We've got a customer who fits out wildlife and documentary film crews, and they want a camera drone to sell with their kits: a multi-rotor that one person flies while filming animals with a proper SLR. Figure on 500 a year. They'd sell it at about €4,500 without the camera, so our works cost should land near €1,800.

The camera is a full-frame SLR with a wide lens and hood: 1.4 kg, about 155 mm wide and 117 high. It has the usual 1/4-20 tripod socket, 5.5 mm deep, and a 3.2 mm hole, 4 deep, 30 mm to the side of it. Shutter is a round N3 socket, video comes out of a Mini-B, and the pilot wants that picture live on the ground. Rate it for 2.5 kg hung under the airframe, counting whatever holds the camera. The camera must look anywhere from 15° above the horizon to straight down, stay level when the aircraft leans 20° either way, and give sharp pictures. Crews already carry 14.8 V, 5 Ah packs (140 x 44 x 38 mm, 535 g), so run on those. Hover should take around 700 W with the camera on, and I want at least 8 minutes of it.

Keep it under 7 kg all-up at full payload, because permits get much harder above that. It rides in the back of a safari vehicle, so no more than 1.4 m across the blades and 420 mm tall. If one motor or propeller dies it still has to bring the camera home. It must take a 1 m/s landing on hard ground without damage. Expect dust and 40 °C, but no rain. The pilot has to see at a glance which way it's facing, and crews must be able to change a broken leg or arm with hand tools.

---

**A dead rotor and a 7 kg ceiling**

Two demands shape this aircraft: it must survive a lost rotor, and it must survive a hard landing with an SLR hanging under it. I start with mass. Summed by groups, the aircraft with its camera comes to 5.1 kg. When I count every piece and the wire I get nearer 5.8 kg, so I carry that figure until one is weighed. The full 2.5 kg payload makes it 6.4 kg, or 63 N. Two packs are in that sum. A second pair would add 1.07 kg and break the 7 kg limit, so two it is.

A quadcopter can't balance on three rotors. Six alternating rotors look better, but when one dies, the balance of roll, pitch and yaw sets the opposite rotor to exactly zero thrust, whatever the propeller size. It can't push downward, so one direction of control is gone. With eight I can still balance. If a long-arm rotor dies, the two long ones beside it give 17 N each, the opposite one 12, the near short ones 17 each and the far short ones 6 each. That is 92 N against 63.

The arms alternate between 480 and 370 mm radius. Neighbouring motors are 341 mm apart, so 305 mm propellers pass with 36 mm between tips, and the span is 2 x (480 + 152.5) = 1,265 mm. Lifting 57 N through 0.58 m² of disc takes 360 W ideally. With about half lost in blades and motors, that is the 700 W asked for.

The bought 760 rpm/V outrunners give 20 A x 0.0126 = 0.25 N m steadily and 0.31 N m briefly, when they lift 17 N. Hover at full payload needs 7.9 N a rotor, or about 0.14 N m. One arm is anodised red and points forward.

**What the ground does to a leg and an arm**

Each leg is a spring. I estimate 9.6 N/mm at the foot, still to be measured. At 1 m/s and 6.4 kg, with the rotors still carrying the weight, four legs take √(6.4 x 9,600 / 4) = 124 N each. If two stop everything, they take 175 N.

Carbon tubes with fittings would be stiff, but they need several pieces and bonded joints a leg. At 2,000 legs a year a mould pays, so the leg is one lattice with its foot and mounting head included. Glass-filled polyamide is the obvious plastic, but it softens to about 6 GPa in damp air. PBT-GF30 keeps 9.5. I estimate buckling at 213 N in PBT. In damp polyamide that scales to 134 N, while the two-leg force falls only to 139 N, so polyamide buckles.

The foot stands at radius 277 and the arm's outer hub bolt at 71, so 124 N bends the arm with 25.5 N m there. A 10 mm square tube with a 1 mm wall, less its bolt holes, goes fully plastic at 22 N m even in 6061-T6. With a 1.5 mm wall it holds 29.4 N m, and the 7 mm bore still passes the motor leads. But when two legs stop everything, the arm takes 175 x 0.206 = 36 N m and would bend, so this tube is the dearer 7075-T6, which holds about 53. Only the four short arms carry legs, so only they get that tube. The long ones see 17 N x 409 mm = 7 N m and stay at 1 mm in the softer 6063-T6.

The hub is two 2 mm plates with the arms between them. A milled or moulded hub would need machine time or a tool, while flat plates come off a router quickly and without a tool of their own, which suits the cost aim. That 25.5 N m becomes a pair of 2.1 kN forces in plates 12 mm apart, or 177 MPa under two M3 bolts. Cheap phenolic laminate, at 80 to 135 MPa, would tear. G10 holds about 300, enough for the 250 that a landing on two legs brings. Two G10 rings further out clamp the arms again and carry the dome, which is vacuum-formed PETG because 500 a year doesn't earn an injection mould.

**Holding the camera level**

I use two axes, roll and tilt, and pan by turning the aircraft. A third axis would add a drive and its mass for something the rotors already do.

The roll axis lies 104 mm above the tilt axis, which runs through the camera's centre of mass. Held 25° over, the payload asks at most 2.5 x 9.81 x 0.104 x sin 25° = 1.08 N m. A direct-drive motor would have to hold all of that by current alone. A 3 N m servo gives a third of its stall torque steadily, and its link multiplies by at least 1.48, so I have 1.48 N m. At 25° the yoke's top edge reaches 32 mm above the roll axis where the battery plate's notch begins, and the plate is at 34. Beyond that the yoke swings up between the packs.

For tilt, 10 mm of misbalance is 0.14 N m. Two elastic cords that take the play out of the mount add at most 0.66. A 1.8 N m servo straight on the axis gives only 0.6 steadily. A toothed belt on 16 and 32 teeth doubles that to 1.2. The servo's torque limit is set to the 1.5 N m that the belt bears.

The cradle is bent 3 mm 5052 sheet. A rubber pad, the tripod screw and a dowel in the second hole hold the camera. The yoke is two routed G10 plates on turned spacers, and the bearings are shielded against dust.

The packs and the mount share one cage on four rubber dampers, so the packs' mass helps to steady the camera. Slack aramid loops catch the cage if a damper tears.

**Wires, and the order things go in**

At rated torque eight controllers draw 14 A each, so each pack gives 56 A through AWG8 leads and 120 A plugs. The leads run up through the hub's centre to a round distributor board, and the controllers stand round it on solder pins. Motor leads run inside the arms. Servo and shutter leads go down a cage post and cross the roll axis in loops. The video transmitter sits in the yoke's left cheek.

Arms get their motors and leads on the bench. Then they are bolted between the hub plates one by one, followed by rings, legs, boards, cage, mount, packs, camera, dome and propellers. A leg comes off with four screws. For an arm, the dome and upper ring come off, the motor is unplugged, and a key reaches both hub bolts through holes in the distributor. A short arm gives up its leg first, and the front and rear arms their elastic cords. Spare arms come with motor, leads and plug fitted, since the leads run inside.

**Check against the brief**

- Payload of 2.5 kg: met; 136 N of thrust is 2.2 times the full weight.
- Under 7 kg: not shown. The estimate is 6.4 kg, and the longer legs and the fuses must be added to it before one is weighed.
- Size: met as drawn, at 1,265 of 1,400 mm across and 364 of 420 mm tall. Whether longer legs keep within 420 has to be worked out.
- Camera angles: met while the aircraft's nose is level, 20° up to 90° down, with 25° of roll each way. Missed when it pitches: with the nose 20° down the camera reaches the horizon but no higher, and with the nose up it can't look straight down. The tilt must run from 35° up to 110° down: a 28-tooth tilt pulley with a shorter belt gives 154° and 1.05 N m, but the camera's clearance has to be worked out.
- Camera sockets: met. The tripod screw enters by 4.5 of 5.5 mm.
- Packs: they fit, but at peak torque each gives 81 A, or 16 C. The customer must say whether theirs bear that and which plug they have.
- Live picture: the aircraft sends it to a 7-inch screen with its own 5.8 GHz receiver, battery and sun hood, which is to come in the box and clamp to the transmitter but isn't in the parts list yet; range to be tested. Tilt and shutter run from the flight controller, but whether one person can fly and film at once needs a trial.
- Hover power and 8 minutes: to be tested. 80 % of 148 Wh at 700 W is 10 minutes.
- Dead rotor: missed as long as all controllers share one bus, because a fault on it can stop every rotor. Each controller must get its own command line, and for that the distributor, the flight controller and the lead between them have to be laid out anew. Thrust suffices, but the control response needs flight tests.
- Landing at 1 m/s: to be tested, once a mill is found that draws so small a square tube in 7075-T6. On two legs a short arm then has about 53 N m against 36, though the edges of its bolt holes may start to yield, and a leg has 213 N against 175. In 6061-T6 the arm would bend. The level camera's lowest point stands 28.5 mm up. I estimate that it sinks 17, or 17 x √2 = 24 on two legs.
- Sharp pictures, and controller temperature at 40 °C: to be tested. The dome is open below and fine dust can reach the boards, so they must be lacquered after soldering, with their sockets masked; the model doesn't specify that yet.
- Heading: the red arm shows it close by. At 34 m its 10 mm width fills one minute of arc, about the least an eye resolves, so for filming further off the front needs a broader red mark. Field repair: met.
- Works cost: not costed; parts and labour have to be priced against the €1,800 before release. Routed plates, the vacuum-formed dome, one-piece moulded legs, and bought motors and servos serve it.

Two dangers can't stay. Looking straight down, the lens hood reaches 31 mm below the feet. Only a flight-controller setting levels it for landing, and no stop enforces that. At the 110° that the tilt needs, the hood reaches 39 mm below the feet, and 39 + 24 = 63 mm is more than the 56 that the height limit leaves. So the legs must grow and the camera must hang higher, though it can rise only about 9 mm before its eyecup meets the roll block. Whether that is enough has to be worked out, and the legs be checked again for sinking and buckling. There is also no motor fuse. Each controller needs one, which costs one rotor if it blows, but its rating and its place on the boards have to be worked out. The model that follows has no wider tilt, longer legs, higher camera, separate command lines, motor fuses, broader red mark, board lacquer or pilot's screen. All of these hold up its release, and so does the short arms' tube until a mill is found. A guarded switch on the transmitter stops every rotor, so nobody has to reach past turning blades to the pack plugs, which are the isolator.

design.py (build123d, millimetres) builds the pieces and their assembly, and ends with product, the parts list, where each made piece names the folder of its shop programs. Its other words: bodies: what moves as one, the first standing still; joins: how the copies of a body hold; joints: a tree, each at 0 in the pose drawn; flexible: thin and springy; loops: pins that close a linkage; couples: gears, screws, belts and cables; cables: drawn only; order: each copy with the way it comes from, and how far; show: about six seconds of the product at work; in_place: wound, tied or threaded where it sits; yearly: how many are made in a year; spec: the ratings, loads, sizes and flows of such a product; drives: what moves each axis; tools: tool points with their payload; balances: it walks, flies, swims or balances; harnesses: wires and cables with their ends, holds and runs, cut to length. Part 1 of 3:

FILE: design.py
"""Eight-rotor camera aircraft with a two-axis servo mount for an SLR. The red arm points to -y."""

import math

from build123d import *


UP = (Align.CENTER, Align.CENTER, Align.MIN)
DOWN = (Align.CENTER, Align.CENTER, Align.MAX)
M3, M3_CLEAR, M4_CLEAR = 3, 3.2, 4.3
DRAFT = 1

# Arms
ARMS = 8
ARM_STEP = 360 / ARMS
FRONT_ARM = 6
ARM, ARM_WALL, ARM_CORNER = 10, 1, 0.5
SHORT_WALL = 1.5  # the short arms carry the legs
ARM_Z = 285
LONG_R, SHORT_R = 480, 370  # motor axes
ARM_ROOT, ARM_TIP = 36, 20  # radius of the root, length beyond the motor
ARM_BOLT_R = (44, 71)  # outside the stack of boards, so that a key reaches them
LEAD_SLOT_L, LEAD_SLOT_W = 19, 7.2
LEAD_IN, LEAD_OUT_R = 38, 84  # slot underneath, from the motor; slot in the side at the hub
SHAFT_RELIEF = 6

# Hub
PLATE_T = 2
HUB_R, HUB_BORE, HUB_WINDOW, HUB_WINDOW_R = 77, 44, 24, 56
RING_IN, RING_OUT = 90, 110
RING_SCREW_R, RING_SCREW_Y = 95, 7.5
PRESS_NUT_D, PRESS_NUT_H, PRESS_NUT_SHANK, PRESS_NUT_HOLE = 5.6, 1.5, 4.3, 4.2  # M3 broaching nuts in the lower plate and ring
DOME_R, DOME_H, BRIM_R, DOME_T, DOME_BLEND, DOME_SCREW_R = 100.5, 72, 114, 1, 2, 105.5
HUB_TOP = ARM_Z + ARM / 2 + PLATE_T
HUB_BOTTOM = ARM_Z - ARM / 2 - PLATE_T

# Legs; radius and height above the floor
HEAD_W, FOOT_W, TAPER_Z = 13, 8, 90  # a leg keeps its head's width down to this height, against buckling sideways
INNER_CHORD, OUTER_CHORD, RUNG = 3, 4, 2  # the outer chord is the one that a landing compresses
LEG_TOP = ARM_Z - ARM / 2
HEAD_T, HEAD_FROM, HEAD_TO = 5.5, 113, 163
HEAD_CHAMFER, CORE_R, CORE_D, CORE_DEPTH = 3.5, 140, 2, 5  # thin the head over the chords' roots, which would sink
INNER_ROOT, OUTER_ROOT = 114, 143  # outer faces of both chords under the head
FOOT_R, FOOT_L, FOOT_H, FOOT_WALL = 277, 25, 13, 2.4
ANKLE_R, ANKLE_W = 274, 5
RUNGS = ((236, 257), (223, 223), (192, 209), (178, 178), (147, 159), (134, 134), (109, 117), (90, 90), (65, 70))  # heights at inner and outer chord
SLIT_END = 45
CLAMP_R, CLAMP_L, CLAMP_W, CLAMP_SCREW_Y = (120, 157), 10, 29, 10.5
CAP_T, CAP_PLAY, LEG_SCREW_L = 5.5, 0.3, 30
CAP_GAP = 0.3  # under a cap's feet, so that it squeezes the arm; its screws go a quarter turn past snug
CAP_H = ARM + CAP_T - CAP_GAP
SADDLE_DRAFT = 3  # the cap's walls beside the arm, along which its mould shuts
PEG_R, PEG_D = 138, 3  # keys the leg in the arm's lower wall

# Motor; M3 holes at 25 and 19, the usual cross of 35 mm outrunners
MOTOR_D, MOTOR_H, MOTOR_FOOT_D, MOTOR_BASE_H, MOTOR_FLOOR = 35, 35, 30, 8, 5
MOTOR_HOLES_X, MOTOR_HOLES_Y = 25, 19
MOTOR_SHAFT, MOTOR_PILOT, MOTOR_TUBE_D, MOTOR_TUBE_H = 4, 3, 11, 29
STATOR_D, STATOR_H, STATOR_Z, STATOR_TEETH, MAGNETS = 28, 14, 13, 12, 14
TOOTH_W = 2.5  # the stator is a stack of insulated 0.2 sheets, with eight turns a tooth in delta
BELL_WALL, BELL_CAP, AIR_GAP = 1.4, 4, 0.3
MOTOR_BEARING_Z = (1.5, 25)
MOTOR_LEAD_ANGLE, MOTOR_LEAD_Z = 135, 4
MOTOR_WASHER_D, MOTOR_WASHER_T = 9, 0.8  # ISO 7093, spans the tube's side walls

# Propeller carrier and 12 x 4.5 inch propeller
CARRIER_D, CARRIER_T, CARRIER_BOSS_D, CARRIER_SEAT_Z, CARRIER_H = 22, 3, 12, 7, 29
CARRIER_SCREW, CARRIER_SCREWS, CARRIER_SCREW_R, CARRIER_CLEAR, CARRIER_BORE_DEPTH = 2.5, 3, 8.5, 2.7, 4
PROP_BORE = 6  # H7
SEAT_D, SEAT_L, STUD = PROP_BORE - 0.02, 7.5, 5  # centres the propeller within 0.02
CONE_D, CONE_TOP_D, CONE_H, CONE_RIM, CONE_BORE = 13, 9.5, 3, 1.2, 5.2
PROP_R, PROP_PITCH, PROP_HUB_D, PROP_HUB_H, TRAILING_EDGE = 152.5, 114, 14, 8, 0.25
# radius, width, thickness, height of the chord's middle
BLADE = ((4.5, 9, 4.4, 2.2), (12, 11, 4.1, 2.2), (24, 16, 3.3, 2.2), (40, 23, 2.7, 2), (60, 29, 2.3, 2.4), (80, 31, 2, 3), (100, 29, 1.9, 3.5), (120, 24, 1.7, 4), (138, 17, 1.5, 4.4), (147, 11, 1.3, 4.6), (PROP_R, 5, 1.2, 4.7))
BLADE_SLOPE = 0.42  # steepest, at the root
PROP_ANGLES = (10, 60, 25, 15, 30, 40, 20, 35)

# Boards
PCB_T = 1.6
STACK_PITCH, STACK_BOARD, GPS_BOARD, BOARD_CORNER = 45, 54, 60, 4
SPACER_H, BOARD_DAMPER_D, BOARD_DAMPER_H, PILLAR_H, STUD_L, PILLAR_AF = 6, 8, 10, 16, 6, 5.5
LONG_STUD = 8  # two diameters in polyamide
DISTRIBUTOR_R, KEY_HOLE, AIR_WINDOW = 78, 7, 14  # a hole over each hub bolt and a window under each bridge
ESC_L, ESC_W, ESC_R, ESC_LIFT, ESC_CORNER, BRIDGE_X = 44, 24, 68, 2.5, 1.5, -7.5
POWER_PIN_D, POWER_PIN_HOLE, POWER_PINS = 2, 2.2, ((-0.4, -9.2), (11, 4))
BUS_PIN_HOLE, HEADER_PITCH, BUS_HEADER = 1, 2.54, (18, -10)
PHASE_PITCH, PHASE_X, PHASE_PIN_D, PHASE_HOLE = 6, -14.5, 2.4, 2.7
SOCKET, SOCKET_LIFT, SOCKET_DEPTH, SOCKET_PIN_D = (10, 19, 8), 1.5, 8, 3.5  # MR60, angled
SINK, SINK_X, SINK_BASE, SINK_FINS, SINK_FIN = (8.5, ESC_W, 18), -7, 3, 6, 2  # on each bridge, between socket and capacitors
SINK_BED, SWITCH, CHIPS, CHIPS_Y = 1.6, (6.6, 5.2, 1), (6.6, 2.4, 1.3), 10.2  # its adhesive, and the parts that this covers
PACK_PAD_X, PACK_PAD_Y, PACK_HOLE = 6.5, 7, 4.4
PATCH, PATCH_H, PATCH_PIN_HOLE = 25, 4, 1
RIBBON_NETS = ["TXD", "+5V", "RXD", "GND", "MOSI", "MISO", "GND", "SCK", "SELECT", "GND"]
SATELLITE_NETS = ["+5V", "GND", "GPS_TX", "GPS_RX", "SCL", "SDA"]
DISTRIBUTOR_Z = HUB_TOP + SPACER_H
ESC_Z = DISTRIBUTOR_Z + PCB_T + ESC_LIFT
FLIGHT_Z = DISTRIBUTOR_Z + PCB_T + BOARD_DAMPER_H
NAVI_Z = FLIGHT_Z + PCB_T + PILLAR_H
GPS_Z = NAVI_Z + PCB_T + PILLAR_H
MODULE, MODULE_Y = (30, 16, 7), 30  # receiver and servo regulator

# Battery cage
DAMPER_D, DAMPER_H, DAMPER_R, DAMPER_STUD = 15, 10, 58, 8
CAGE_L, CAGE_W, CAGE_CORNER, BATTERY_PLATE_T = 148, 140, 6, 3
POST_D, POST_H, POST_X, POST_Y, POST_THREAD = 6, 44, (-68, -13, 13, 68), 65.5, 8
PACK_L, PACK_W, PACK_H, PACK_Y, PACK_CORNER = 140, 44, 38, 38.5, 3
STRAP_W, STRAP_T = 16, 1.2
STOP_X, STOP_Y = 40, 13  # polyamide pillars that keep the packs out of the yoke's way
CAGE_WINDOW, CAGE_WINDOW_AT = (24, 58), (45, -21)
ROPE_D, ROPE_X, ROPE_BEND, ROPE_SLACK, KNOT_D = 1.5, (53, 78), 4, 2, 6  # slack loops catch the cage if a damper tears
YOKE_NOTCH_X, YOKE_NOTCH_W = 52, 32  # the yoke swings up between the packs
PIGTAIL_TIE_X, LOOP_TIE = 66, (30, -61.5)  # holes for cable ties
BUZZER_D, BUZZER_H, BUZZER_AT = 12, 9.5, (42, -70)
DAMPER_PLATE_Z = HUB_BOTTOM - DAMPER_H - PLATE_T
PACK_Z = DAMPER_PLATE_Z - POST_H
BATTERY_PLATE_Z = PACK_Z - BATTERY_PLATE_T

# Standard servo: ears 49.5 x 10, spline of 25 teeth
SERVO_L, SERVO_W, SERVO_UP, SERVO_DOWN, SERVO_AXIS = 40.4, 20, 10, 26.7, 10.1
EAR_L, EAR_T, EAR_PITCH_X, EAR_PITCH_Y, EAR_HOLE = 54.5, 2.5, 49.5, 10, 4.4
SERVO_COLLAR_Z, SPLINE_D, SPLINE_Z, SERVO_LEAD_Z = 11.6, 5.9, 15.4, -20
SERVO_MID = SERVO_AXIS - SERVO_L / 2
EAR_HOLES = [(SERVO_MID + i * EAR_PITCH_X / 2, j * EAR_PITCH_Y / 2) for i in (-1, 1) for j in (-1, 1)]
HORN_R, HORN_T, HORN_TOP = 14, 3, 16.6

# Yoke; heights from the roll axis
ROLL_Z, TILT_Z = 185, 81
YOKE_HALF, YOKE_GAP, BAR_H, YOKE_CORNER, CHEEK_W = 115, 22, 14, 36, 20
CHEEK_END, BULGE_X, BULGE_Z = -125, -30, -25
SHOULDER_X, SHOULDER_Z = 90, -50  # the right cheek narrows below this for the belt
YOKE_FACE = YOKE_GAP / 2 + PLATE_T
ROLL_SERVO = (-50, -12)
BAR_SPACER_X = (30, 72)
AXLE, BEARING_D, BEARING_W, FLANGE_D, FLANGE_T, RACE_D, SHIM_T = 4, 9, 4, 10.3, 1, 5.6, 1  # F684ZZ
ROLL_AXLE, ROLL_BEARING_D, ROLL_FLANGE_D, ROLL_RACE_D = 5, 13, 15, 7.3  # F695ZZ, as wide; 430 N static is 4 g fore and aft
SEAT_PRESS = 0.01  # N7, a light press that leaves the balls their play; the roll axle's stack traps the flanges
SEAT_BOND = 0.02  # room for the retaining compound that keeps a tilt bearing in its seat when the cheeks spread
ROLL_AXLE_L, ROLL_COLLAR_L = 30, 5  # the shoulder runs on through both yoke plates into a collar
BLOCK_W, BLOCK_FRONT, BLOCK_NECK, BLOCK_SCREWS, ANCHOR_Z = 18, 15, 19, (9, 22), 24  # roll block
BLOCK_HOLE, BLOCK_HOLE_Z, BLOCK_THREAD = 10, 15, 8.5
FLANGE_SPAN = YOKE_GAP - 2 * (FLANGE_T + SHIM_T)
STEM_PLAY = 0.3  # between the flanges, so that the axle's nut clamps the sleeve and not the balls
STEM = FLANGE_SPAN - STEM_PLAY
BLOCK_TOP = BATTERY_PLATE_Z - ROLL_Z
BLOCK_REAR = YOKE_FACE + HORN_TOP
SLEEVE_D, ROLL_SLEEVE_D, SLEEVE_PLAY = 6, 8, 0.1
SLEEVE_L = FLANGE_SPAN - 2 * (BEARING_W - FLANGE_T)
BALL_D, BALL_W, EYE_L, ROD_L = 6, 7, 17, 40

# Tilt; belt HTD 3M, 9 wide, 201 long
TILT = 13
BELT_PITCH, BELT_W, BELT_TEETH, BELT_BACK, BELT_LAND, PINION_TEETH, PULLEY_TEETH, BELT_SPAN = 3, 9, 67, 0.8, 0.38, 16, 32, 64
GROOVE_D, GROOVE_DEPTH, TOOTH_TIP, PULLEY_T, PULLEY_SCREW_R, PULLEY_SCREWS = 2.1, 1.25, 0.3, 13, 8.5, 3
BAR_T, CHEEK_BLOCK_Z, CHEEK_SCREW_Z, LEFT_BLOCK_X = 8, (-20, 33), (-14, 14), -103
SERVO_BLOCK_L, SERVO_BLOCK_SCREWS, EAR_THREAD, SIDE_THREAD = 24, (13, 20), 7, 7.5
RIGHT_BLOCK_X = YOKE_HALF - BAR_T / 2
LOWER_EAR_Z, UPPER_EAR_Z = (BELT_SPAN + SERVO_MID + i * EAR_PITCH_X / 2 for i in (-1, 1))
CRADLE_HALF, CRADLE_T, CRADLE_BEND, CRADLE_DROP, CRADLE_Y, CRADLE_EYE_R = 92, 3, 3, 44.5, (-8, 32), 13
CRADLE_WINDOW, CRADLE_WINDOW_X = (40, 20), (-58, 58)
TILT_SPACER_L = -LEFT_BLOCK_X - BAR_T / 2 - FLANGE_T - CRADLE_HALF
PAD_L, PAD_W, PAD_T = 116, 40, 1.5

# Camera; tripod socket 1/4-20 UNC to ISO 1222, which the screw enters by 4.5
TRIPOD, TRIPOD_PITCH, TRIPOD_DEPTH, TRIPOD_CLEAR, CAMERA_AT = 6.35, 1.27, 5.5, 6.6, (12, 15)
TRIPOD_SCREW_L = CRADLE_T + PAD_T + 4.5
PIN_D, PIN_L, PIN_X, PIN_HOLE, PIN_DEPTH = 3, 8, -30, 3.2, 4  # a dowel in the camera's hole for a battery grip stops it swivelling
LENS_Z, LENS_MOUNT_Y, LENS_L, HOOD_L = 46, -34, 60, 34
BAYONET = ((0, -4), (27, -4), (27, -2), (25.3, -2), (25.3, 0))  # EF mount, throat 54; its three claws as one rim
HOOD_BEAD = ((34, LENS_L - 6), (33, LENS_L - 6), (33, LENS_L - 4), (34, LENS_L - 4))
MINI_B, N3_D, N3_PIN_R, NOSE_L = (6.8, 3), 6, 1.4, 5.4  # USB Mini-B A/V socket and round three-pin N3 remote socket
PLUG_D, PLUG_H, PLUG_BOOT = 8, 9.5, 14
PORT_X, PORTS = 61.4, ((0, 56, 110), (13, 56, 90))  # shutter and video: y, z and the way the lead leaves
VIDEO, VIDEO_AT = (16, 14, 44), (-105, 120)
AERIAL_L, AERIAL_LEAN = 72, 11
CORD_FRONT, CORD_REAR = 311, 458
CORD_TURN = ((0, -3, -7, [-1, 0, 0]), (-7, -2, 0, [0, 0, 1]), (0, -1, 7, [1, 0, 0]), (7, 0, 0, [0, 0, -1]))  # once round the arm


def polar(r, angle):
    return r * math.cos(math.radians(angle)), r * math.sin(math.radians(angle))


def turned(x, y, angle):
    c, s = polar(1, angle)
    return x * c - y * s, x * s + y * c


def pitch_r(teeth):
    return teeth * BELT_PITCH / (2 * math.pi)


ROTORS = range(1, ARMS + 1)
ARM_ANGLES = [k * ARM_STEP for k in range(ARMS)]
ESC_ANGLES = [a - ARM_STEP / 2 for a in ARM_ANGLES]
HUB_BOLTS = [polar(r, a) for a in ARM_ANGLES for r in ARM_BOLT_R]
RING_SCREWS = [turned(RING_SCREW_R, s * RING_SCREW_Y, a) for a in ARM_ANGLES for s in (-1, 1)]
DOME_SCREWS = [polar(DOME_SCREW_R, a + ARM_STEP / 2) for a in ARM_ANGLES[::2]]
HUB_WINDOW_AT = polar(HUB_WINDOW_R, -ARM_STEP / 2)
DAMPERS = [polar(DAMPER_R, a + ARM_STEP / 2) for a in ARM_ANGLES[::2]]
STACK = [(i * STACK_PITCH / 2, j * STACK_PITCH / 2) for i in (-1, 1) for j in (-1, 1)]
POSTS = [(x, s * POST_Y) for s in (-1, 1) for x in POST_X]
STOPS = [(i * STOP_X, j * STOP_Y) for i in (-1, 1) for j in (-1, 1)]
PIN_AT = (CAMERA_AT[0] + PIN_X, CAMERA_AT[1])
BLOCK_HOLES = [(i * BLOCK_SCREWS[0] / 2, j * BLOCK_SCREWS[1] / 2) for i in (-1, 1) for j in (-1, 1)]
CARRIER_HOLES = [polar(CARRIER_SCREW_R, k * 360 / CARRIER_SCREWS) for k in range(CARRIER_SCREWS)]
PULLEY_HOLES = [polar(PULLEY_SCREW_R, 90 + k * 360 / PULLEY_SCREWS) for k in range(PULLEY_SCREWS)]
MOTOR_HOLES = [(s * MOTOR_HOLES_X / 2, 0) for s in (-1, 1)] + [(0, s * MOTOR_HOLES_Y / 2) for s in (-1, 1)]
BUS_PINS = [(BUS_HEADER[0] + s * HEADER_PITCH / 2, BUS_HEADER[1]) for s in (-1, 1)]
PHASE_PADS = [(PHASE_X, k * PHASE_PITCH) for k in (-1, 0, 1)]
SERVO_SPACERS = [(ROLL_SERVO[0] + x, ROLL_SERVO[1] + y) for x, y in EAR_HOLES]
BAR_SPACERS = [(x, 0) for x in BAR_SPACER_X]
YOKE_BLOCK_SCREWS = [(x, TILT_Z - ROLL_Z + z) for x in (LEFT_BLOCK_X, RIGHT_BLOCK_X) for z in CHEEK_SCREW_Z]
YOKE_BLOCK_SCREWS += [(YOKE_HALF - x, TILT_Z - ROLL_Z + UPPER_EAR_Z) for x in SERVO_BLOCK_SCREWS]

# The roll link stands square to the horn when the yoke is level
ANCHOR_REACH = math.hypot(ROLL_SERVO[0], ANCHOR_Z - ROLL_SERVO[1])
LINK_L = math.sqrt(ANCHOR_REACH**2 - HORN_R**2)
HORN_ANGLE = math.degrees(math.atan2(ANCHOR_Z - ROLL_SERVO[1], -ROLL_SERVO[0]) + math.acos(HORN_R / ANCHOR_REACH))


def on_distributor(x, y, angle):
    """Where a point of the controller at this angle lies."""
    return turned(ESC_R + y, -x, angle)


# ---------------------------------------------------------------- airframe


def lead_slot_w(wall):
    """No wider than the tube's bore."""
    return min(LEAD_SLOT_W, ARM - 2 * wall)


def arm(motor_r, wall):
    motor_x = motor_r - ARM_ROOT
    with BuildPart() as tube:
        with BuildSketch(Plane.YZ):
            RectangleRounded(ARM, ARM, ARM_CORNER)
            Rectangle(ARM - 2 * wall, ARM - 2 * wall, mode=Mode.SUBTRACT)
        extrude(amount=motor_x + ARM_TIP)
        with Locations(*[(r - ARM_ROOT, 0) for r in ARM_BOLT_R], *[(motor_x + x, y) for x, y in MOTOR_HOLES[:2]]):
            Hole(M3_CLEAR / 2)
        with Locations((motor_x, 0)):
            Cylinder(SHAFT_RELIEF / 2, ARM, align=UP, mode=Mode.SUBTRACT)
        with BuildSketch():
            with Locations((motor_x - LEAD_IN, 0)):
                SlotOverall(LEAD_SLOT_L, lead_slot_w(wall))
        extrude(amount=-ARM, mode=Mode.SUBTRACT)
        with BuildSketch(Plane.XZ):
            with Locations((LEAD_OUT_R - ARM_ROOT, 0)):
                SlotOverall(LEAD_SLOT_L, lead_slot_w(wall))
        extrude(amount=-ARM, mode=Mode.SUBTRACT)
    return tube.part


def make_long_arm():
    return arm(LONG_R, ARM_WALL)


def make_short_arm():
    plain = arm(SHORT_R, SHORT_WALL)
    with BuildPart() as tube:
        add(plain)
        with Locations((PEG_R - ARM_ROOT, 0)):
            Cylinder(M3_CLEAR / 2, ARM, align=DOWN, mode=Mode.SUBTRACT)
    return tube.part


def hub_disc(*holes):
    """Each of the holes is a diameter and its places."""
    with BuildPart() as plate:
        with BuildSketch():
            Circle(HUB_R)
            Circle(HUB_BORE / 2, mode=Mode.SUBTRACT)
            with PolarLocations(HUB_WINDOW_R, ARMS // 2, -ARM_STEP / 2):
                Circle(HUB_WINDOW / 2, mode=Mode.SUBTRACT)
        extrude(amount=PLATE_T)
        for d, places in holes:
            with Locations(*places):
                Hole(d / 2)
    return plate.part


def make_hub_plate():
    return hub_disc((PRESS_NUT_HOLE, HUB_BOLTS), (M4_CLEAR, DAMPERS))


def make_upper_hub_plate():
    return hub_disc((M3_CLEAR, HUB_BOLTS + STACK))


def flat_ring(screw_hole):
    with BuildPart() as ring:
        with BuildSketch():
            Circle(RING_OUT)
            Circle(RING_IN, mode=Mode.SUBTRACT)
        extrude(amount=PLATE_T)
        with Locations(*RING_SCREWS):
            Hole(screw_hole / 2)
        with Locations(*DOME_SCREWS):
            Hole(M3_CLEAR / 2)
    return ring.part


def make_hub_ring():
    return flat_ring(PRESS_NUT_HOLE)


def make_upper_hub_ring():
    return flat_ring(M3_CLEAR)


def dome_body(inset, brim_r, floor):
    """The solid under the dome's skin, or under a face that lies inset below it."""
    crown = (DOME_R**2 + (DOME_H - DOME_T) ** 2) / (2 * (DOME_H - DOME_T))
    brim_z = DOME_T - inset
    foot = math.sqrt((crown - inset) ** 2 - (brim_z + crown - DOME_H) ** 2)
    with BuildPart() as body:
        with BuildSketch(Plane.XZ) as half:
            with BuildLine():
                RadiusArc((0, DOME_H - inset), (foot, brim_z), crown - inset)
                Polyline((foot, brim_z), (brim_r, brim_z), (brim_r, floor), (0, floor), (0, DOME_H - inset))
            make_face()
            fillet(half.vertices().sort_by_distance((foot, brim_z))[0], DOME_BLEND + inset)
        revolve(axis=Axis.Z)
    return body.part


def make_dome():
    skin, room = dome_body(0, BRIM_R, -1), dome_body(DOME_T, BRIM_R + 1, -2)
    with BuildPart() as dome:
        add(skin)
        add(room, mode=Mode.SUBTRACT)
        with Locations(*DOME_SCREWS):
            Hole(M3_CLEAR / 2)
    return dome.part


def chord_point(side, z, inset=0):
    """A point at height z on the leg's inner (-1) or outer (+1) face, or inset from it."""
    root, ankle = (INNER_ROOT if side < 0 else OUTER_ROOT), ANKLE_R + side * ANKLE_W / 2
    lean = (ankle - root) / (LEG_TOP - HEAD_T - FOOT_H)
    return ankle - lean * (z - FOOT_H) - side * inset * math.hypot(1, lean) - FOOT_R, z


def window_corner(side, z):
    """The outer chord thins to the inner one's wall toward the ankle, where the two run together."""
    outer = INNER_CHORD + (OUTER_CHORD - INNER_CHORD) * min((z - SLIT_END) / (TAPER_Z - SLIT_END), 1)
    return chord_point(side, z, INNER_CHORD if side < 0 else outer)


def leg_moulding():
    """A lattice in the XY plane with its foot at the origin, drafted to both sides."""
    under_head = LEG_TOP - HEAD_T
    edges = [(under_head, under_head)]
    for inner, outer in RUNGS:
        edges += [(inner + s * RUNG / 2, outer + s * RUNG / 2) for s in (1, -1)]
    edges.append((SLIT_END, SLIT_END + 1))
    with BuildPart() as leg:
        with BuildSketch():
            Polygon(chord_point(-1, FOOT_H - 1), chord_point(1, FOOT_H - 1), chord_point(1, under_head), chord_point(-1, under_head), align=None)
            with Locations((HEAD_FROM - FOOT_R, under_head)):
                Rectangle(HEAD_TO - HEAD_FROM, HEAD_T, align=(Align.MIN, Align.MIN))
            with Locations((0, FOOT_H / 2)):
                SlotOverall(FOOT_L, FOOT_H)
        extrude(amount=HEAD_W / 2, taper=DRAFT)
        for top, bottom in zip(edges[::2], edges[1::2]):
            with BuildSketch(Plane.XY.offset(HEAD_W / 2)) as window:
                Polygon(window_corner(-1, bottom[0]), window_corner(1, bottom[1]), window_corner(1, top[1]), window_corner(-1, top[0]), align=None)
                fillet(window.vertices(), min(1.2, 0.25 * window.edges().sort_by(SortBy.LENGTH)[0].length))
            extrude(amount=-HEAD_W / 2, taper=DRAFT, mode=Mode.SUBTRACT)
        with BuildSketch(Plane.XY.offset(HEAD_W / 2)):
            with Locations((0, FOOT_H / 2)):
                SlotOverall(FOOT_L - 2 * FOOT_WALL, FOOT_H - 2 * FOOT_WALL)
        extrude(amount=-HEAD_W / 2, taper=DRAFT, mode=Mode.SUBTRACT)
        with BuildSketch(Plane.XY.offset(HEAD_W / 2)):  # cored over the outer chord
            with Locations((CORE_R - FOOT_R, LEG_TOP - HEAD_T / 2)):
                Circle(CORE_D / 2)
        extrude(amount=-CORE_DEPTH, taper=DRAFT, mode=Mode.SUBTRACT)
        with BuildSketch(Plane.YZ):  # narrower toward the foot
            Polygon((-1, FOOT_W / 2), (FOOT_H, FOOT_W / 2), (TAPER_Z, HEAD_W / 2), (TAPER_Z, HEAD_W), (-1, HEAD_W), align=None)
        extrude(amount=FOOT_R, both=True, mode=Mode.SUBTRACT)
        with BuildSketch():  # lugs for the caps
            with Locations(*[(r - FOOT_R, LEG_TOP - HEAD_T / 2) for r in CLAMP_R]):
                Rectangle(CLAMP_L, HEAD_T)
        extrude(amount=CLAMP_W / 2, taper=DRAFT / 2)
        with BuildSketch(Plane.XY.offset(CLAMP_W / 2)):  # chamfer over the inner chord
            with Locations((HEAD_FROM - FOOT_R, LEG_TOP)):
                RegularPolygon(HEAD_CHAMFER, 4)
        extrude(amount=-CLAMP_W / 2, taper=DRAFT / 2, mode=Mode.SUBTRACT)
        mirror(about=Plane.XY)
        with Locations(Location((PEG_R - FOOT_R, LEG_TOP, 0), (90, 0, 0))):
            Cylinder(PEG_D / 2, 2 * SHORT_WALL)
    return leg.part


def make_leg():
    moulding = leg_moulding()
    with BuildPart() as leg:
        add(moulding)
        with Locations(*[Location((r - FOOT_R, LEG_TOP, s * CLAMP_SCREW_Y), (-90, 0, 0)) for r in CLAMP_R for s in (-1, 1)]):
            Hole(M3_CLEAR / 2, HEAD_T)
    return leg.part


def cap_saddle():
    with BuildSketch(Plane.YZ) as saddle:
        Trapezoid(ARM + CAP_PLAY + 2 * ARM * math.tan(math.radians(SADDLE_DRAFT)), ARM, 90 - SADDLE_DRAFT, align=(Align.CENTER, Align.MAX))
        fillet(saddle.vertices().group_by(Axis.Y)[-1], ARM_CORNER + CAP_PLAY / 2)
    return saddle.sketch


def make_leg_cap():
    """Straddles the arm, whose top lies at z = 0."""
    saddle = cap_saddle()
    with BuildPart() as cap:
        with BuildSketch(Plane.XY.offset(CAP_T - CAP_H)):
            SlotOverall(CLAMP_W, CLAMP_L, rotation=90)
        extrude(amount=CAP_H, taper=DRAFT)
        fillet(cap.edges().group_by(Axis.Z)[-1], 0.5)
        extrude(saddle, amount=CLAMP_L, both=True, mode=Mode.SUBTRACT)
        with Locations(*[(0, s * CLAMP_SCREW_Y, CAP_T) for s in (-1, 1)]):
            Cone(M3_CLEAR / 2 + 0.2, M3_CLEAR / 2, CAP_H, align=DOWN, mode=Mode.SUBTRACT)
    return cap.part


# ---------------------------------------------------------------- rotors


def make_propeller_carrier():
    with BuildPart() as carrier:
        Cylinder(CARRIER_D / 2, CARRIER_T, align=UP)
        Cylinder(CARRIER_BOSS_D / 2, CARRIER_SEAT_Z, align=UP)
        Cylinder(SEAT_D / 2, CARRIER_SEAT_Z + SEAT_L, align=UP)
        chamfer(carrier.edges().group_by(Axis.Z)[-1], (SEAT_D - STUD) / 2)
        Cylinder(STUD / 2, CARRIER_H, align=UP)
        chamfer(carrier.edges().group_by(Axis.Z)[-1], 0.6)
        Cylinder(MOTOR_SHAFT / 2, CARRIER_BORE_DEPTH, align=UP, mode=Mode.SUBTRACT)
        chamfer(carrier.edges().group_by(Axis.Z)[0], 0.3)
        with Locations(*CARRIER_HOLES):
            Hole(CARRIER_CLEAR / 2)
    return carrier.part


def make_cone_washer():
    with BuildPart() as washer:
        with BuildSketch(Plane.XZ):
            Polygon((CONE_BORE / 2, 0), (CONE_D / 2, 0), (CONE_D / 2, CONE_RIM), (CONE_TOP_D / 2, CONE_H), (CONE_BORE / 2, CONE_H), align=None)
        revolve(axis=Axis.Z)
    return washer.part


def blade(hand):
    """One blade along +x; hand +1 leads with its +y edge and turns anticlockwise."""
    with BuildPart() as wing:
        for r, width, thick, z in BLADE:
            slope = min(PROP_PITCH / (2 * math.pi * r), BLADE_SLOPE)
            at = lambda share, lift: (hand * share * width, z + share * width * slope + lift)
            nose = at(0.5, 0.25 * thick)
            with BuildSketch(Plane.YZ.offset(r)):
                with BuildLine():
                    Bezier(nose, at(0.5, 1.2 * thick), at(0, 1.4 * thick), at(-0.5, TRAILING_EDGE))
                    Line(at(-0.5, TRAILING_EDGE), at(-0.5, 0))
                    Bezier(at(-0.5, 0), at(0.1, 0.3 * thick), at(0.5, -0.25 * thick), nose)
                make_face()
        loft()
    return wing.part


def propeller(hand):
    wing = blade(hand)
    with BuildPart() as prop:
        with BuildSketch(Plane.XY.offset(PROP_HUB_H / 2)):
            Circle(PROP_HUB_D / 2)
        extrude(amount=PROP_HUB_H / 2, both=True, taper=DRAFT)
        with PolarLocations(0, 2):
            add(wing)
        Hole(PROP_BORE / 2)
    return prop.part


def make_clockwise_propeller():
    return propeller(-1)


def make_anticlockwise_propeller():
    return propeller(1)


# ---------------------------------------------------------------- battery cage


def make_damper_plate():
    with BuildPart() as plate:
        with BuildSketch() as outline:
            RectangleRounded(CAGE_L, CAGE_W, CAGE_CORNER)
            with Locations(BUZZER_AT):
                Circle(BUZZER_D / 2 + 1)
            fillet(outline.vertices().sort_by_distance(BUZZER_AT)[:2], 2)
            Circle(HUB_BORE / 2, mode=Mode.SUBTRACT)
            for angle in ARM_ANGLES[::2]:
                with Locations(Rot(0, 0, angle) * Pos(*CAGE_WINDOW_AT)):
                    RectangleRounded(*CAGE_WINDOW, CAGE_CORNER, mode=Mode.SUBTRACT)
        extrude(amount=PLATE_T)
        with Locations(*POSTS):
            Hole(M3_CLEAR / 2)
        with Locations(*DAMPERS, *[(PIGTAIL_TIE_X, k * PACK_PAD_Y) for k in (-2, 0, 2)]):
            Hole(M4_CLEAR / 2)
    return plate.part


def make_battery_plate():
    with BuildPart() as plate:
        with BuildSketch() as outline:
            RectangleRounded(CAGE_L, CAGE_W, CAGE_CORNER)
            with GridLocations(CAGE_L, 0, 2, 1):
                RectangleRounded(CAGE_L - 2 * YOKE_NOTCH_X, YOKE_NOTCH_W, 3, mode=Mode.SUBTRACT)
            with GridLocations(CAGE_L, 2 * PACK_Y, 2, 2):  # notches for the straps
                RectangleRounded(CAGE_L - PACK_L, STRAP_W + 5, 2, mode=Mode.SUBTRACT)
            with GridLocations(82, 84, 2, 2):  # windows
                RectangleRounded(38, 28, CAGE_CORNER, mode=Mode.SUBTRACT)
        extrude(amount=BATTERY_PLATE_T)
        with Locations(*POSTS, *STOPS, *BLOCK_HOLES, LOOP_TIE):
            Hole(M3_CLEAR / 2)
    return plate.part


def post(length):
    with BuildPart() as rod:
        Cylinder(POST_D / 2, length, align=UP)
        chamfer(rod.edges().filter_by(GeomType.CIRCLE), 0.3)
        with Locations((0, 0, 0), (0, 0, length)):
            Cylinder(M3 / 2, 2 * POST_THREAD, mode=Mode.SUBTRACT)
    return rod.part


def make_cage_post():
    return post(POST_H)


# ---------------------------------------------------------------- camera mount


def make_yoke_spacer():
    return post(YOKE_GAP)


def sleeve(outside, axle_d, length):
    with BuildPart() as bush:
        Cylinder(outside / 2, length, align=UP)
        chamfer(bush.edges().filter_by(GeomType.CIRCLE), 0.3)
        Hole((axle_d + SLEEVE_PLAY) / 2)
    return bush.part


def make_roll_sleeve():
    return sleeve(ROLL_SLEEVE_D, ROLL_AXLE, SLEEVE_L)


def make_roll_collar():
    return sleeve(ROLL_SLEEVE_D, ROLL_AXLE, ROLL_COLLAR_L)


def make_tilt_spacer():
    return sleeve(SLEEVE_D, AXLE, TILT_SPACER_L)


def make_roll_block():
    """The roll axis is y."""
    with BuildPart() as block:
        with BuildSketch(Plane.YZ) as side:
            Polygon((-STEM / 2, -BLOCK_W / 2), (STEM / 2, -BLOCK_W / 2), (STEM / 2, BLOCK_NECK), (BLOCK_REAR, BLOCK_NECK), (BLOCK_REAR, BLOCK_TOP),
                    (-BLOCK_FRONT, BLOCK_TOP), (-BLOCK_FRONT, BLOCK_NECK), (-STEM / 2, BLOCK_NECK), align=None)
            fillet(side.vertices().sort_by_distance((0, BLOCK_NECK))[:2], 4.5)
            with Locations((0, BLOCK_HOLE_Z)):
                Circle(BLOCK_HOLE / 2, mode=Mode.SUBTRACT)
        extrude(amount=BLOCK_W / 2, both=True)
        with Locations(Plane.XZ):
            Hole((ROLL_BEARING_D - SEAT_PRESS) / 2)
        chamfer(block.edges().filter_by(GeomType.CIRCLE).filter_by(lambda e: e.is_closed and e.arc_center.Z < 1), 0.3)
        with Locations(*[(x, y, BLOCK_TOP) for x, y in BLOCK_HOLES]):
            Hole(M3 / 2, BLOCK_THREAD)
        with Locations(Location((0, BLOCK_REAR, ANCHOR_Z), (-90, 0, 0))):
            Hole(M3 / 2, BLOCK_THREAD)
    return block.part


def make_yoke_plate():
    """The roll axis is z; y is up."""
    top, left, right = BAR_H / 2, CHEEK_W - YOKE_HALF, YOKE_HALF - BAR_T
    corners = [(-YOKE_HALF, top, YOKE_CORNER), (-YOKE_HALF, CHEEK_END, 3), (left, CHEEK_END, 5), (left, BULGE_Z, 4), (BULGE_X, BULGE_Z, 3),
               (BULGE_X, -top, 3), (SHOULDER_X, -top, 10), (SHOULDER_X, SHOULDER_Z, 4), (right, SHOULDER_Z, 3), (right, CHEEK_END, 3),
               (YOKE_HALF, CHEEK_END, 3), (YOKE_HALF, top, YOKE_CORNER)]
    with BuildPart() as plate:
        with BuildSketch() as outline:
            Polygon(*[(x, y) for x, y, _ in corners], align=None)
            for x, y, radius in corners:
                fillet(outline.vertices().sort_by_distance((x, y))[0], radius)
            with Locations((ROLL_SERVO[0] + SERVO_MID, ROLL_SERVO[1])):
                RectangleRounded(SERVO_L + 0.6, SERVO_W + 0.6, 1.6, mode=Mode.SUBTRACT)
        extrude(amount=PLATE_T)
        Hole(ROLL_AXLE / 2)
        with Locations(*SERVO_SPACERS, *BAR_SPACERS, *YOKE_BLOCK_SCREWS):
            Hole(M3_CLEAR / 2)
    return plate.part


def make_bearing_block():
    """The tilt axis is z; y is up."""
    with BuildPart() as block:
        with Locations((0, CHEEK_BLOCK_Z[0])):
            Box(YOKE_GAP, CHEEK_BLOCK_Z[1] - CHEEK_BLOCK_Z[0], BAR_T, align=(Align.CENTER, Align.MIN, Align.CENTER))
        Hole((BEARING_D + SEAT_BOND) / 2)
        chamfer(block.edges().filter_by(GeomType.CIRCLE), 0.3)
        with Locations((-EAR_PITCH_Y / 2, LOWER_EAR_Z), (EAR_PITCH_Y / 2, LOWER_EAR_Z)):
            Hole(M3 / 2)
        with Locations(*[Location((s * YOKE_GAP / 2, y, 0), (0, s * 90, 0)) for s in (-1, 1) for y in CHEEK_SCREW_Z]):
            Hole(M3 / 2, SIDE_THREAD)
    return block.part


def make_servo_block():
    """The servo's ear lies on x = 0."""
    with BuildPart() as block:
        Box(SERVO_BLOCK_L, YOKE_GAP, BAR_T, align=(Align.MAX, Align.CENTER, Align.CENTER))
        with Locations(*[Location((0, s * EAR_PITCH_Y / 2, 0), (0, 90, 0)) for s in (-1, 1)]):
            Hole(M3 / 2, EAR_THREAD)
        with Locations(*[Location((-x, s * YOKE_GAP / 2, 0), (-s * 90, 0, 0)) for s in (-1, 1) for x in SERVO_BLOCK_SCREWS]):
            Hole(M3 / 2, SIDE_THREAD)
    return block.part


def cradle_side():
    """The flat part of a side: x runs aft, y up, the tilt axis is the origin."""
    foot = CRADLE_BEND - CRADLE_DROP
    touch = []
    for x, way in zip(CRADLE_Y, (-1, 1)):
        touch.append(polar(CRADLE_EYE_R, math.degrees(math.atan2(foot, x) + way * math.acos(CRADLE_EYE_R / math.hypot(x, foot)))))
    with BuildSketch() as side:
        with BuildLine():
            Polyline(touch[0], (CRADLE_Y[0], foot), (CRADLE_Y[1], foot), touch[1])
            ThreePointArc(touch[1], (0, CRADLE_EYE_R), touch[0])
        make_face()
    return side.sketch


def cradle_openings():
    with BuildSketch() as openings:
        with Locations(CAMERA_AT):  # the camera balances here
            Circle(TRIPOD_CLEAR / 2)
        with Locations(*[(x, sum(CRADLE_Y) / 2) for x in CRADLE_WINDOW_X]):
            SlotOverall(*CRADLE_WINDOW)
    return openings.sketch


def make_cradle():
    """The tilt axis is x."""
    inner, foot = CRADLE_HALF - CRADLE_T, CRADLE_BEND - CRADLE_DROP
    side, openings = cradle_side(), cradle_openings()
    with BuildPart() as cradle:
        with BuildSketch(Plane.XZ.offset(-CRADLE_Y[1])):
            RectangleRounded(2 * CRADLE_HALF, 2 * (CRADLE_DROP + CRADLE_T), CRADLE_BEND + CRADLE_T)
            RectangleRounded(2 * inner, 2 * CRADLE_DROP, CRADLE_BEND, mode=Mode.SUBTRACT)
            with Locations((0, foot)):
                Rectangle(3 * CRADLE_HALF, 3 * CRADLE_DROP, align=(Align.CENTER, Align.MIN), mode=Mode.SUBTRACT)
        extrude(amount=CRADLE_Y[1] - CRADLE_Y[0])
        for x in (-CRADLE_HALF, inner):
            extrude(Plane.YZ.offset(x) * side, CRADLE_T, dir=(1, 0, 0))
        extrude(Plane.XY.offset(-CRADLE_DROP) * openings, -CRADLE_T, mode=Mode.SUBTRACT)
        with Locations(PIN_AT):
            Hole((PIN_D - SEAT_PRESS) / 2)
        with Locations(Plane.YZ):
            Hole(AXLE / 2)
        with Locations(Plane.YZ.offset(CRADLE_HALF)), Locations(*PULLEY_HOLES):
            Hole(M3_CLEAR / 2, CRADLE_T)
    return cradle.part


def groove_r(teeth):
    return pitch_r(teeth) - BELT_LAND - GROOVE_DEPTH + GROOVE_D / 2


def grooves(teeth, first=0):
    return [polar(groove_r(teeth), first + k * 360 / teeth) for k in range(teeth)]


def make_tilt_pulley():
    rim, groove, step = pitch_r(PULLEY_TEETH) - BELT_LAND, groove_r(PULLEY_TEETH), 360 / PULLEY_TEETH
    tip, apart = rim - TOOTH_TIP, GROOVE_D / 2 + TOOTH_TIP
    mouth = math.degrees(math.acos((groove**2 + tip**2 - apart**2) / (2 * groove * tip)))
    flank = lambda a, side: (Vector(polar(groove, a)) * TOOTH_TIP + Vector(polar(tip, a + side * mouth)) * GROOVE_D / 2) / apart
    with BuildPart() as pulley:
        with BuildSketch():
            with BuildLine():
                for a in [k * step - TILT for k in range(PULLEY_TEETH)]:
                    RadiusArc(polar(rim, a - mouth), flank(a, -1), -TOOTH_TIP)
                    ThreePointArc(flank(a, -1), polar(rim - GROOVE_DEPTH, a), flank(a, 1))
                    RadiusArc(flank(a, 1), polar(rim, a + mouth), -TOOTH_TIP)
                    RadiusArc(polar(rim, a + mouth), polar(rim, a + step - mouth), -rim)
            make_face()
        extrude(amount=PULLEY_T)
        Hole(AXLE / 2)
        with Locations(*PULLEY_HOLES):
            Hole(M3 / 2)
    return pulley.part


def make_camera_pad():
    """The camera's screw is the origin."""
    with BuildPart() as pad:
        with BuildSketch():
            with Locations((0, sum(CRADLE_Y) / 2 - CAMERA_AT[1])):
                RectangleRounded(PAD_L, PAD_W, 3)
            with Locations((0, 0), (PIN_X, 0)):
                Circle(TRIPOD_CLEAR / 2, mode=Mode.SUBTRACT)
        extrude(amount=PAD_T)
    return pad.part


# ---------------------------------------------------------------- boards


def make_power_distributor():
    with BuildPart() as board:
        Cylinder(DISTRIBUTOR_R, PCB_T, align=UP)
        with Locations(*STACK):
            Hole(M3_CLEAR / 2)
        with Locations(*HUB_BOLTS):
            Hole(KEY_HOLE / 2)
        with Locations(*[on_distributor(BRIDGE_X, -1, a) for a in ESC_ANGLES]):
            Hole(AIR_WINDOW / 2)
        with GridLocations(2 * PACK_PAD_X, 2 * PACK_PAD_Y, 2, 2):
            Hole(PACK_HOLE / 2)
        for pins, hole in ((POWER_PINS, POWER_PIN_HOLE), (BUS_PINS, BUS_PIN_HOLE)):
            with Locations(*[on_distributor(x, y, a) for a in ESC_ANGLES for x, y in pins]):
                Hole(hole / 2)
    return board.part


def make_motor_controller():
    with BuildPart() as board:
        with BuildSketch():
            RectangleRounded(ESC_L, ESC_W, ESC_CORNER)
        extrude(amount=PCB_T)
        for pins, hole in ((POWER_PINS, POWER_PIN_HOLE), (BUS_PINS, BUS_PIN_HOLE), (PHASE_PADS, PHASE_HOLE)):
            with Locations(*pins):
                Hole(hole / 2)
    return board.part


def stack_board(size):
    with BuildPart() as board:
        with BuildSketch():
            RectangleRounded(size, size, BOARD_CORNER)
        extrude(amount=PCB_T)
        with Locations(*STACK):
            Hole(M3_CLEAR / 2)
    return board.part


def make_flight_controller():
    return stack_board(STACK_BOARD)


def make_navigation_board():
    return stack_board(STACK_BOARD)


def make_satellite_board():
    plain = stack_board(GPS_BOARD)
    with BuildPart() as board:
        add(plain)
        Hole(PATCH_PIN_HOLE / 2)
    return board.part


# ---------------------------------------------------------------- bought units


def make_motor_base():
    with BuildPart() as base:
        with BuildSketch(Plane.XZ):
            Polygon((BEARING_D / 2, 0), (MOTOR_FOOT_D / 2, 0), (MOTOR_D / 2, MOTOR_BASE_H - 1), (MOTOR_D / 2, MOTOR_BASE_H), (MOTOR_D / 2 - 1.5, MOTOR_BASE_H),
                    (MOTOR_FOOT_D / 2, MOTOR_FLOOR), (MOTOR_TUBE_D / 2, MOTOR_FLOOR), (MOTOR_TUBE_D / 2, MOTOR_TUBE_H), (BEARING_D / 2, MOTOR_TUBE_H),
                    (BEARING_D / 2, MOTOR_BEARING_Z[1]), (BEARING_D / 2 - 0.7, MOTOR_BEARING_Z[1]),
                    (BEARING_D / 2 - 0.7, MOTOR_BEARING_Z[0] + BEARING_W), (BEARING_D / 2, MOTOR_BEARING_Z[0] + BEARING_W), align=None)
        revolve(axis=Axis.Z)
        with Locations(*MOTOR_HOLES):
            Hole(M3 / 2)
        with PolarLocations(10.5, 4, 45):  # cooling air
            Hole(3)
    return base.part


def make_motor_stator():
    with BuildPart() as stator:
        with BuildSketch(Plane.XY.offset(STATOR_Z)):
            Circle(STATOR_D / 2)
            Circle(STATOR_D / 2 - 1, mode=Mode.SUBTRACT)
            with PolarLocations(STATOR_D / 2, STATOR_TEETH, 180 / STATOR_TEETH):
                Rectangle(4, 1.6, mode=Mode.SUBTRACT)
            with PolarLocations(10, STATOR_TEETH):
                Rectangle(7, TOOTH_W)
            Circle(7.2)
            Circle(MOTOR_TUBE_D / 2, mode=Mode.SUBTRACT)
        extrude(amount=STATOR_H)
    return stator.part


def make_motor_windings():
    with BuildPart() as coils:
        with Locations((0, 0, STATOR_Z + STATOR_H / 2)), PolarLocations(10.2, STATOR_TEETH):
            Box(4.8, 4, STATOR_H + 5)
            Box(5, TOOTH_W, STATOR_H, mode=Mode.SUBTRACT)
        with BuildSketch(Plane.XY.offset(STATOR_Z - 3.5)):  # the wires that join the coils
            Circle(10)
            Circle(8.5, mode=Mode.SUBTRACT)
        extrude(amount=1.5)
    return coils.part


def make_motor_bearing():
    with BuildPart() as bearing:
        Cylinder(BEARING_D / 2, BEARING_W, align=UP)
        Hole(MOTOR_SHAFT / 2)
    return bearing.part

def make_motor_bell():
    shaft, inside, cap, rim = MOTOR_SHAFT / 2 - 0.02, MOTOR_D / 2 - BELL_WALL, MOTOR_H - BELL_CAP, MOTOR_BASE_H + 0.5
    clip = MOTOR_BEARING_Z[0] - 0.1
    with BuildPart() as bell:
        with BuildSketch(Plane.XZ):
            Polygon((0, -0.5), (shaft, -0.5), (shaft, clip - 0.6), (3.2, clip - 0.6), (3.2, clip), (shaft, clip), (shaft, MOTOR_TUBE_H + 0.1), (3, MOTOR_TUBE_H + 0.1),
                    (5, cap), (inside, cap), (inside, rim), (MOTOR_D / 2, rim), (MOTOR_D / 2, cap + 1.5), (CARRIER_D / 2 + 1, MOTOR_H), (shaft, MOTOR_H),
                    (shaft, MOTOR_H + MOTOR_PILOT - 0.3), (shaft - 0.3, MOTOR_H + MOTOR_PILOT), (0, MOTOR_H + MOTOR_PILOT), align=None)
        revolve(axis=Axis.Z)
        with Locations(*CARRIER_HOLES):
            Hole(CARRIER_SCREW / 2)
        with PolarLocations(13.7, 6, 30):  # cooling air
            Hole(2.2)
    return bell.part


def make_motor_magnets():
    with BuildPart() as magnets:
        with BuildSketch(Plane.XY.offset(STATOR_Z - 1)):
            Circle(MOTOR_D / 2 - BELL_WALL)
            Circle(STATOR_D / 2 + AIR_GAP, mode=Mode.SUBTRACT)
            with PolarLocations(STATOR_D / 2, MAGNETS):
                Rectangle(3.6, 1.5, mode=Mode.SUBTRACT)
        extrude(amount=STATOR_H + 2)
    return magnets.part


def make_servo_case():
    with BuildPart() as case:
        with BuildSketch(Plane.XY.offset(-SERVO_DOWN)):
            with Locations((SERVO_MID, 0)):
                RectangleRounded(SERVO_L, SERVO_W, 1.5)
        extrude(amount=SERVO_DOWN + SERVO_UP)
        fillet(case.edges().group_by(Axis.Z)[0], 1)
        for z in (5, 9 - SERVO_DOWN):  # seams of lid and floor
            with BuildSketch(Plane.XY.offset(z)):
                with Locations((SERVO_MID, 0)):
                    Rectangle(SERVO_L + 1, SERVO_W + 1)
                    RectangleRounded(SERVO_L - 0.6, SERVO_W - 0.6, 1.2, mode=Mode.SUBTRACT)
            extrude(amount=0.3, mode=Mode.SUBTRACT)
        with BuildSketch():
            with Locations((SERVO_MID, 0)):
                RectangleRounded(EAR_L, SERVO_W - 1, 1.5)
            with Locations(*EAR_HOLES):
                Circle(EAR_HOLE / 2, mode=Mode.SUBTRACT)
        extrude(amount=EAR_T)
        Cylinder(6.5, SERVO_COLLAR_Z, align=UP)
        with Locations((-8, 0)):
            Cylinder(5, SERVO_COLLAR_Z, align=UP)
        with Locations((0, 0, SERVO_COLLAR_Z)):
            Hole(SPLINE_D / 2 + 0.05, 8)
    return case.part


def spline():
    """The outline of the servo's output spline."""
    with BuildSketch() as teeth:
        Polygon(*[polar(SPLINE_D / 2 - 0.3 * (k % 2), k * 360 / 50) for k in range(50)], align=None)
    return teeth.sketch


def make_servo_output():
    teeth = spline()
    with BuildPart() as output:
        with Locations((0, 0, SERVO_COLLAR_Z)):
            Cylinder(SPLINE_D / 2, 7.9, align=DOWN)
        extrude(Plane.XY.offset(SERVO_COLLAR_Z) * teeth, SPLINE_Z - SERVO_COLLAR_Z)
        with Locations((0, 0, SPLINE_Z)):
            Hole(M3 / 2, 6)
    return output.part


def make_servo_horn():
    teeth = spline()
    with BuildPart() as horn:
        with Locations((0, 0, HORN_TOP)):
            Cylinder(4.5, HORN_TOP - SERVO_COLLAR_Z - 0.5, align=DOWN)
        with BuildSketch(Plane.XY.offset(HORN_TOP)):
            SlotCenterPoint((HORN_R / 2, 0), (HORN_R, 0), 7)
        extrude(amount=-HORN_T)
        extrude(teeth, SPLINE_Z, mode=Mode.SUBTRACT)
        Hole(M3_CLEAR / 2)
        with Locations((HORN_R, 0)):
            Hole(M3 / 2)
    return horn.part


def make_servo_pulley():
    teeth, low = spline(), SERVO_COLLAR_Z + 0.5
    with BuildPart() as pulley:
        with BuildSketch(Plane.XY.offset(low)):
            Circle(pitch_r(PINION_TEETH) - BELT_LAND)
            with Locations(*grooves(PINION_TEETH)):
                Circle(GROOVE_D / 2, mode=Mode.SUBTRACT)
        extrude(amount=BELT_W + 3)
        with Locations((0, 0, low), (0, 0, low + BELT_W + 2)):  # flanges
            Cylinder(9, 1, align=UP)
        extrude(teeth, SPLINE_Z, mode=Mode.SUBTRACT)
        Hole(M3_CLEAR / 2)
        with Locations((0, 0, HORN_TOP)):
            Cylinder(3.5, BELT_W, align=UP, mode=Mode.SUBTRACT)
    return pulley.part


def make_tilt_belt():
    """Round the tilt pulley at the origin and the servo's at +x."""
    big, small = pitch_r(PULLEY_TEETH), pitch_r(PINION_TEETH)
    wrap = math.pi / 2 + math.asin((big - small) / BELT_SPAN)
    run = BELT_SPAN * math.sin(wrap)

    def at(s, out):
        side, s = math.copysign(1, s), abs(s)
        straight = min(max(s - big * wrap, 0), run)
        if straight < run:
            a = min(s / big, wrap)
            return straight * math.sin(wrap) - (big + out) * math.cos(a), side * ((big + out) * math.sin(a) + straight * math.cos(wrap))
        a = wrap + (s - big * wrap - run) / small
        return BELT_SPAN - (small + out) * math.cos(a), side * (small + out) * math.sin(a)

    tooth = ((-0.9, 0), (-0.85, 0.6), (-0.35, 1.15), (0.35, 1.15), (0.85, 0.6), (0.9, 0))
    leave, reach = big * wrap, big * wrap + run
    with BuildPart() as belt:
        with BuildSketch():
            with BuildLine():
                ThreePointArc(at(-leave, BELT_BACK), at(0, BELT_BACK), at(leave, BELT_BACK))
                Line(at(leave, BELT_BACK), at(reach, BELT_BACK))
                ThreePointArc(at(reach, BELT_BACK), (BELT_SPAN + small + BELT_BACK, 0), at(-reach, BELT_BACK))
                Line(at(-reach, BELT_BACK), at(-leave, BELT_BACK))
            make_face()
            Polygon(*[at((k - BELT_TEETH // 2) * BELT_PITCH + u, -BELT_LAND - depth) for k in range(BELT_TEETH) for u, depth in tooth][::-1], align=None, mode=Mode.SUBTRACT)
        extrude(amount=BELT_W / 2, both=True)
    return belt.part


def make_link_ball():
    with BuildPart() as ball:
        Sphere(BALL_D / 2)
        Cylinder(2.3, BALL_W)
        Hole(M3 / 2 + 0.05)
    return ball.part


def make_link_eye():
    with BuildPart() as eye:
        Cylinder(4.5, 3.4)
        with Locations(Location((3.6, 0, 0), (0, 90, 0))):
            Cone(1.6, 2.75, 4, align=UP)
        with Locations(Location((7.6, 0, 0), (0, 90, 0))):
            Cylinder(2.75, EYE_L - 7.6, align=UP)
        Sphere(BALL_D / 2 + 0.04, mode=Mode.SUBTRACT)
        with Locations(Location((EYE_L, 0, 0), (0, 90, 0))):
            Hole(M3 / 2, 9)
    return eye.part


def make_link_rod():
    with BuildPart() as rod:
        Cylinder(M3 / 2, ROD_L, align=DOWN)
    return rod.part


def make_bearing_outer_ring(outside, flange, race):
    """The flange's back lies on z = 0."""
    with BuildPart() as ring:
        with Locations((0, 0, FLANGE_T)):
            Cylinder(outside / 2, BEARING_W, align=DOWN)
        chamfer(ring.edges().group_by(Axis.Z)[0], 0.2)
        Cylinder(flange / 2, FLANGE_T, align=UP)
        Hole(race / 2 + 0.05)
        with Locations((0, 0, FLANGE_T), (0, 0, FLANGE_T - BEARING_W)):  # the shields lie back from the faces
            Cylinder(outside / 2 - 0.6, 0.6, mode=Mode.SUBTRACT)
    return ring.part


def make_bearing_inner_ring(bore, race):
    with BuildPart() as ring:
        with Locations((0, 0, FLANGE_T)):
            Cylinder(race / 2, BEARING_W, align=DOWN)
        Hole(bore / 2)
    return ring.part


def make_safety_loop():
    """Hitched round the rim of the lower hub plate, whose top lies at z = 0; its bight passes under the damper plate."""
    rim = HUB_WINDOW_AT[0] + HUB_WINDOW / 2, math.sqrt(HUB_R**2 - HUB_WINDOW_AT[1] ** 2)
    hitch = rim[0] - ROPE_D / 2, rim[1] + ROPE_D / 2, ROPE_D / 2, -PLATE_T - ROPE_D / 2, ROPE_D / 2 + 0.1
    bight = *ROPE_X, ROPE_D - PLATE_T - KNOT_D, DAMPER_PLATE_Z - LEG_TOP - ROPE_SLACK - ROPE_D / 2, ROPE_BEND
    with BuildPart() as loop:
        with Locations((sum(rim) / 2, 0, -PLATE_T - KNOT_D / 2 - 0.2)):
            Sphere(KNOT_D / 2, rotation=(90, 0, 0))
        for left, right, top, bottom, bend in (hitch, bight):
            with BuildLine(Plane.XZ) as rope:
                FilletPolyline((left, top), (right, top), (right, bottom), (left, bottom), radius=bend, close=True)
            with BuildSketch(Plane.YZ.offset(sum(rim) / 2)), Locations((0, top)):
                Circle(ROPE_D / 2)
            sweep(path=rope.wire())
    return loop.part


def make_motor_socket():
    """In the controller's coordinates, whose top lies at z = 0; the mouth is flush with the board's end."""
    mouth = Plane.YZ.offset(-ESC_L / 2).shift_origin((-ESC_L / 2, 0, SOCKET_LIFT + SOCKET[2] / 2))
    with BuildPart() as housing:
        with BuildSketch(mouth) as outline:
            Rectangle(*SOCKET[1:])
            chamfer(outline.vertices().group_by(Axis.X)[-1], 2)  # key
        extrude(amount=SOCKET[0])
        with BuildSketch(mouth), GridLocations(PHASE_PITCH, 0, 3, 1):
            Circle(SOCKET_PIN_D / 2)
        extrude(amount=SOCKET_DEPTH, mode=Mode.SUBTRACT)
        with Locations(*PHASE_PADS):
            Cylinder(SOCKET_PIN_D / 2, SOCKET_LIFT + 1, align=UP)
            Cylinder(PHASE_PIN_D / 2, PCB_T + 0.8, align=DOWN)
    return housing.part


def make_thermal_pad():
    with BuildPart() as pad:
        Box(*SINK[:2], SINK_BED, align=UP)
        with Locations((BRIDGE_X - SINK_X, 0)), GridLocations(0, PHASE_PITCH, 1, len(PHASE_PADS)):
            Box(*SWITCH, align=UP, mode=Mode.SUBTRACT)
        with GridLocations(0, 2 * CHIPS_Y, 1, 2):
            Box(*CHIPS, align=UP, mode=Mode.SUBTRACT)
    return pad.part


def make_heat_sink():
    with BuildPart() as sink:
        Box(*SINK[:2], SINK_BASE, align=UP)
        with GridLocations(0, (SINK[1] - SINK_FIN) / (SINK_FINS - 1), 1, SINK_FINS):
            Box(SINK[0], SINK_FIN, SINK[2], align=UP)
    return sink.part


def make_battery_pack():
    with BuildPart() as pack:
        Box(PACK_L, PACK_W, PACK_H, align=UP)
        fillet(pack.edges(), PACK_CORNER)
        with Locations(*[Location((0, s * (PACK_W / 2 + 0.4), k * PACK_H / 4), (0, 90, 0)) for s in (-1, 1) for k in (1, 2, 3)]):  # creases between the cells
            Cylinder(1, PACK_L - 12, mode=Mode.SUBTRACT)
    return pack.part


def make_battery_strap():
    high = PACK_H + BATTERY_PLATE_T
    with BuildPart() as strap:
        for grow, mode in ((STRAP_T, Mode.ADD), (0, Mode.SUBTRACT)):
            with BuildSketch(Plane.XZ) as loop:
                with Locations((0, high / 2)):
                    Rectangle(PACK_L + 2 * grow, high + 2 * grow)
                fillet(loop.vertices().group_by(Axis.Y)[-1], PACK_CORNER + grow)
                if grow:
                    fillet(loop.vertices().group_by(Axis.Y)[0], grow)
            extrude(amount=STRAP_W / 2, both=True, mode=mode)
    return strap.part


def module():
    with BuildPart() as box:
        Box(*MODULE, align=UP)
        fillet(box.edges().filter_by(Axis.X), 1.5)
    return box.part


def make_receiver():
    return module()


def make_servo_regulator():
    return module()


def make_buzzer():
    with BuildPart() as buzzer:
        Cylinder(BUZZER_D / 2, BUZZER_H, align=DOWN)
        chamfer(buzzer.edges().group_by(Axis.Z)[0], 0.5)
        with Locations((0, 0, -BUZZER_H)):
            Cylinder(1, 4, mode=Mode.SUBTRACT)
    return buzzer.part


def make_patch_aerial():
    with BuildPart() as patch:
        Box(PATCH, PATCH, PATCH_H - 0.1, align=UP)
        chamfer(patch.edges().filter_by(Axis.Z), 1.5)
        Box(PATCH - 4, PATCH - 4, PATCH_H, align=UP)
        Cylinder(1, PATCH_H + 0.5, align=UP)
        Cylinder(PATCH_PIN_HOLE / 2 - 0.1, PCB_T + 0.8, align=DOWN)  # feed pin
    return patch.part
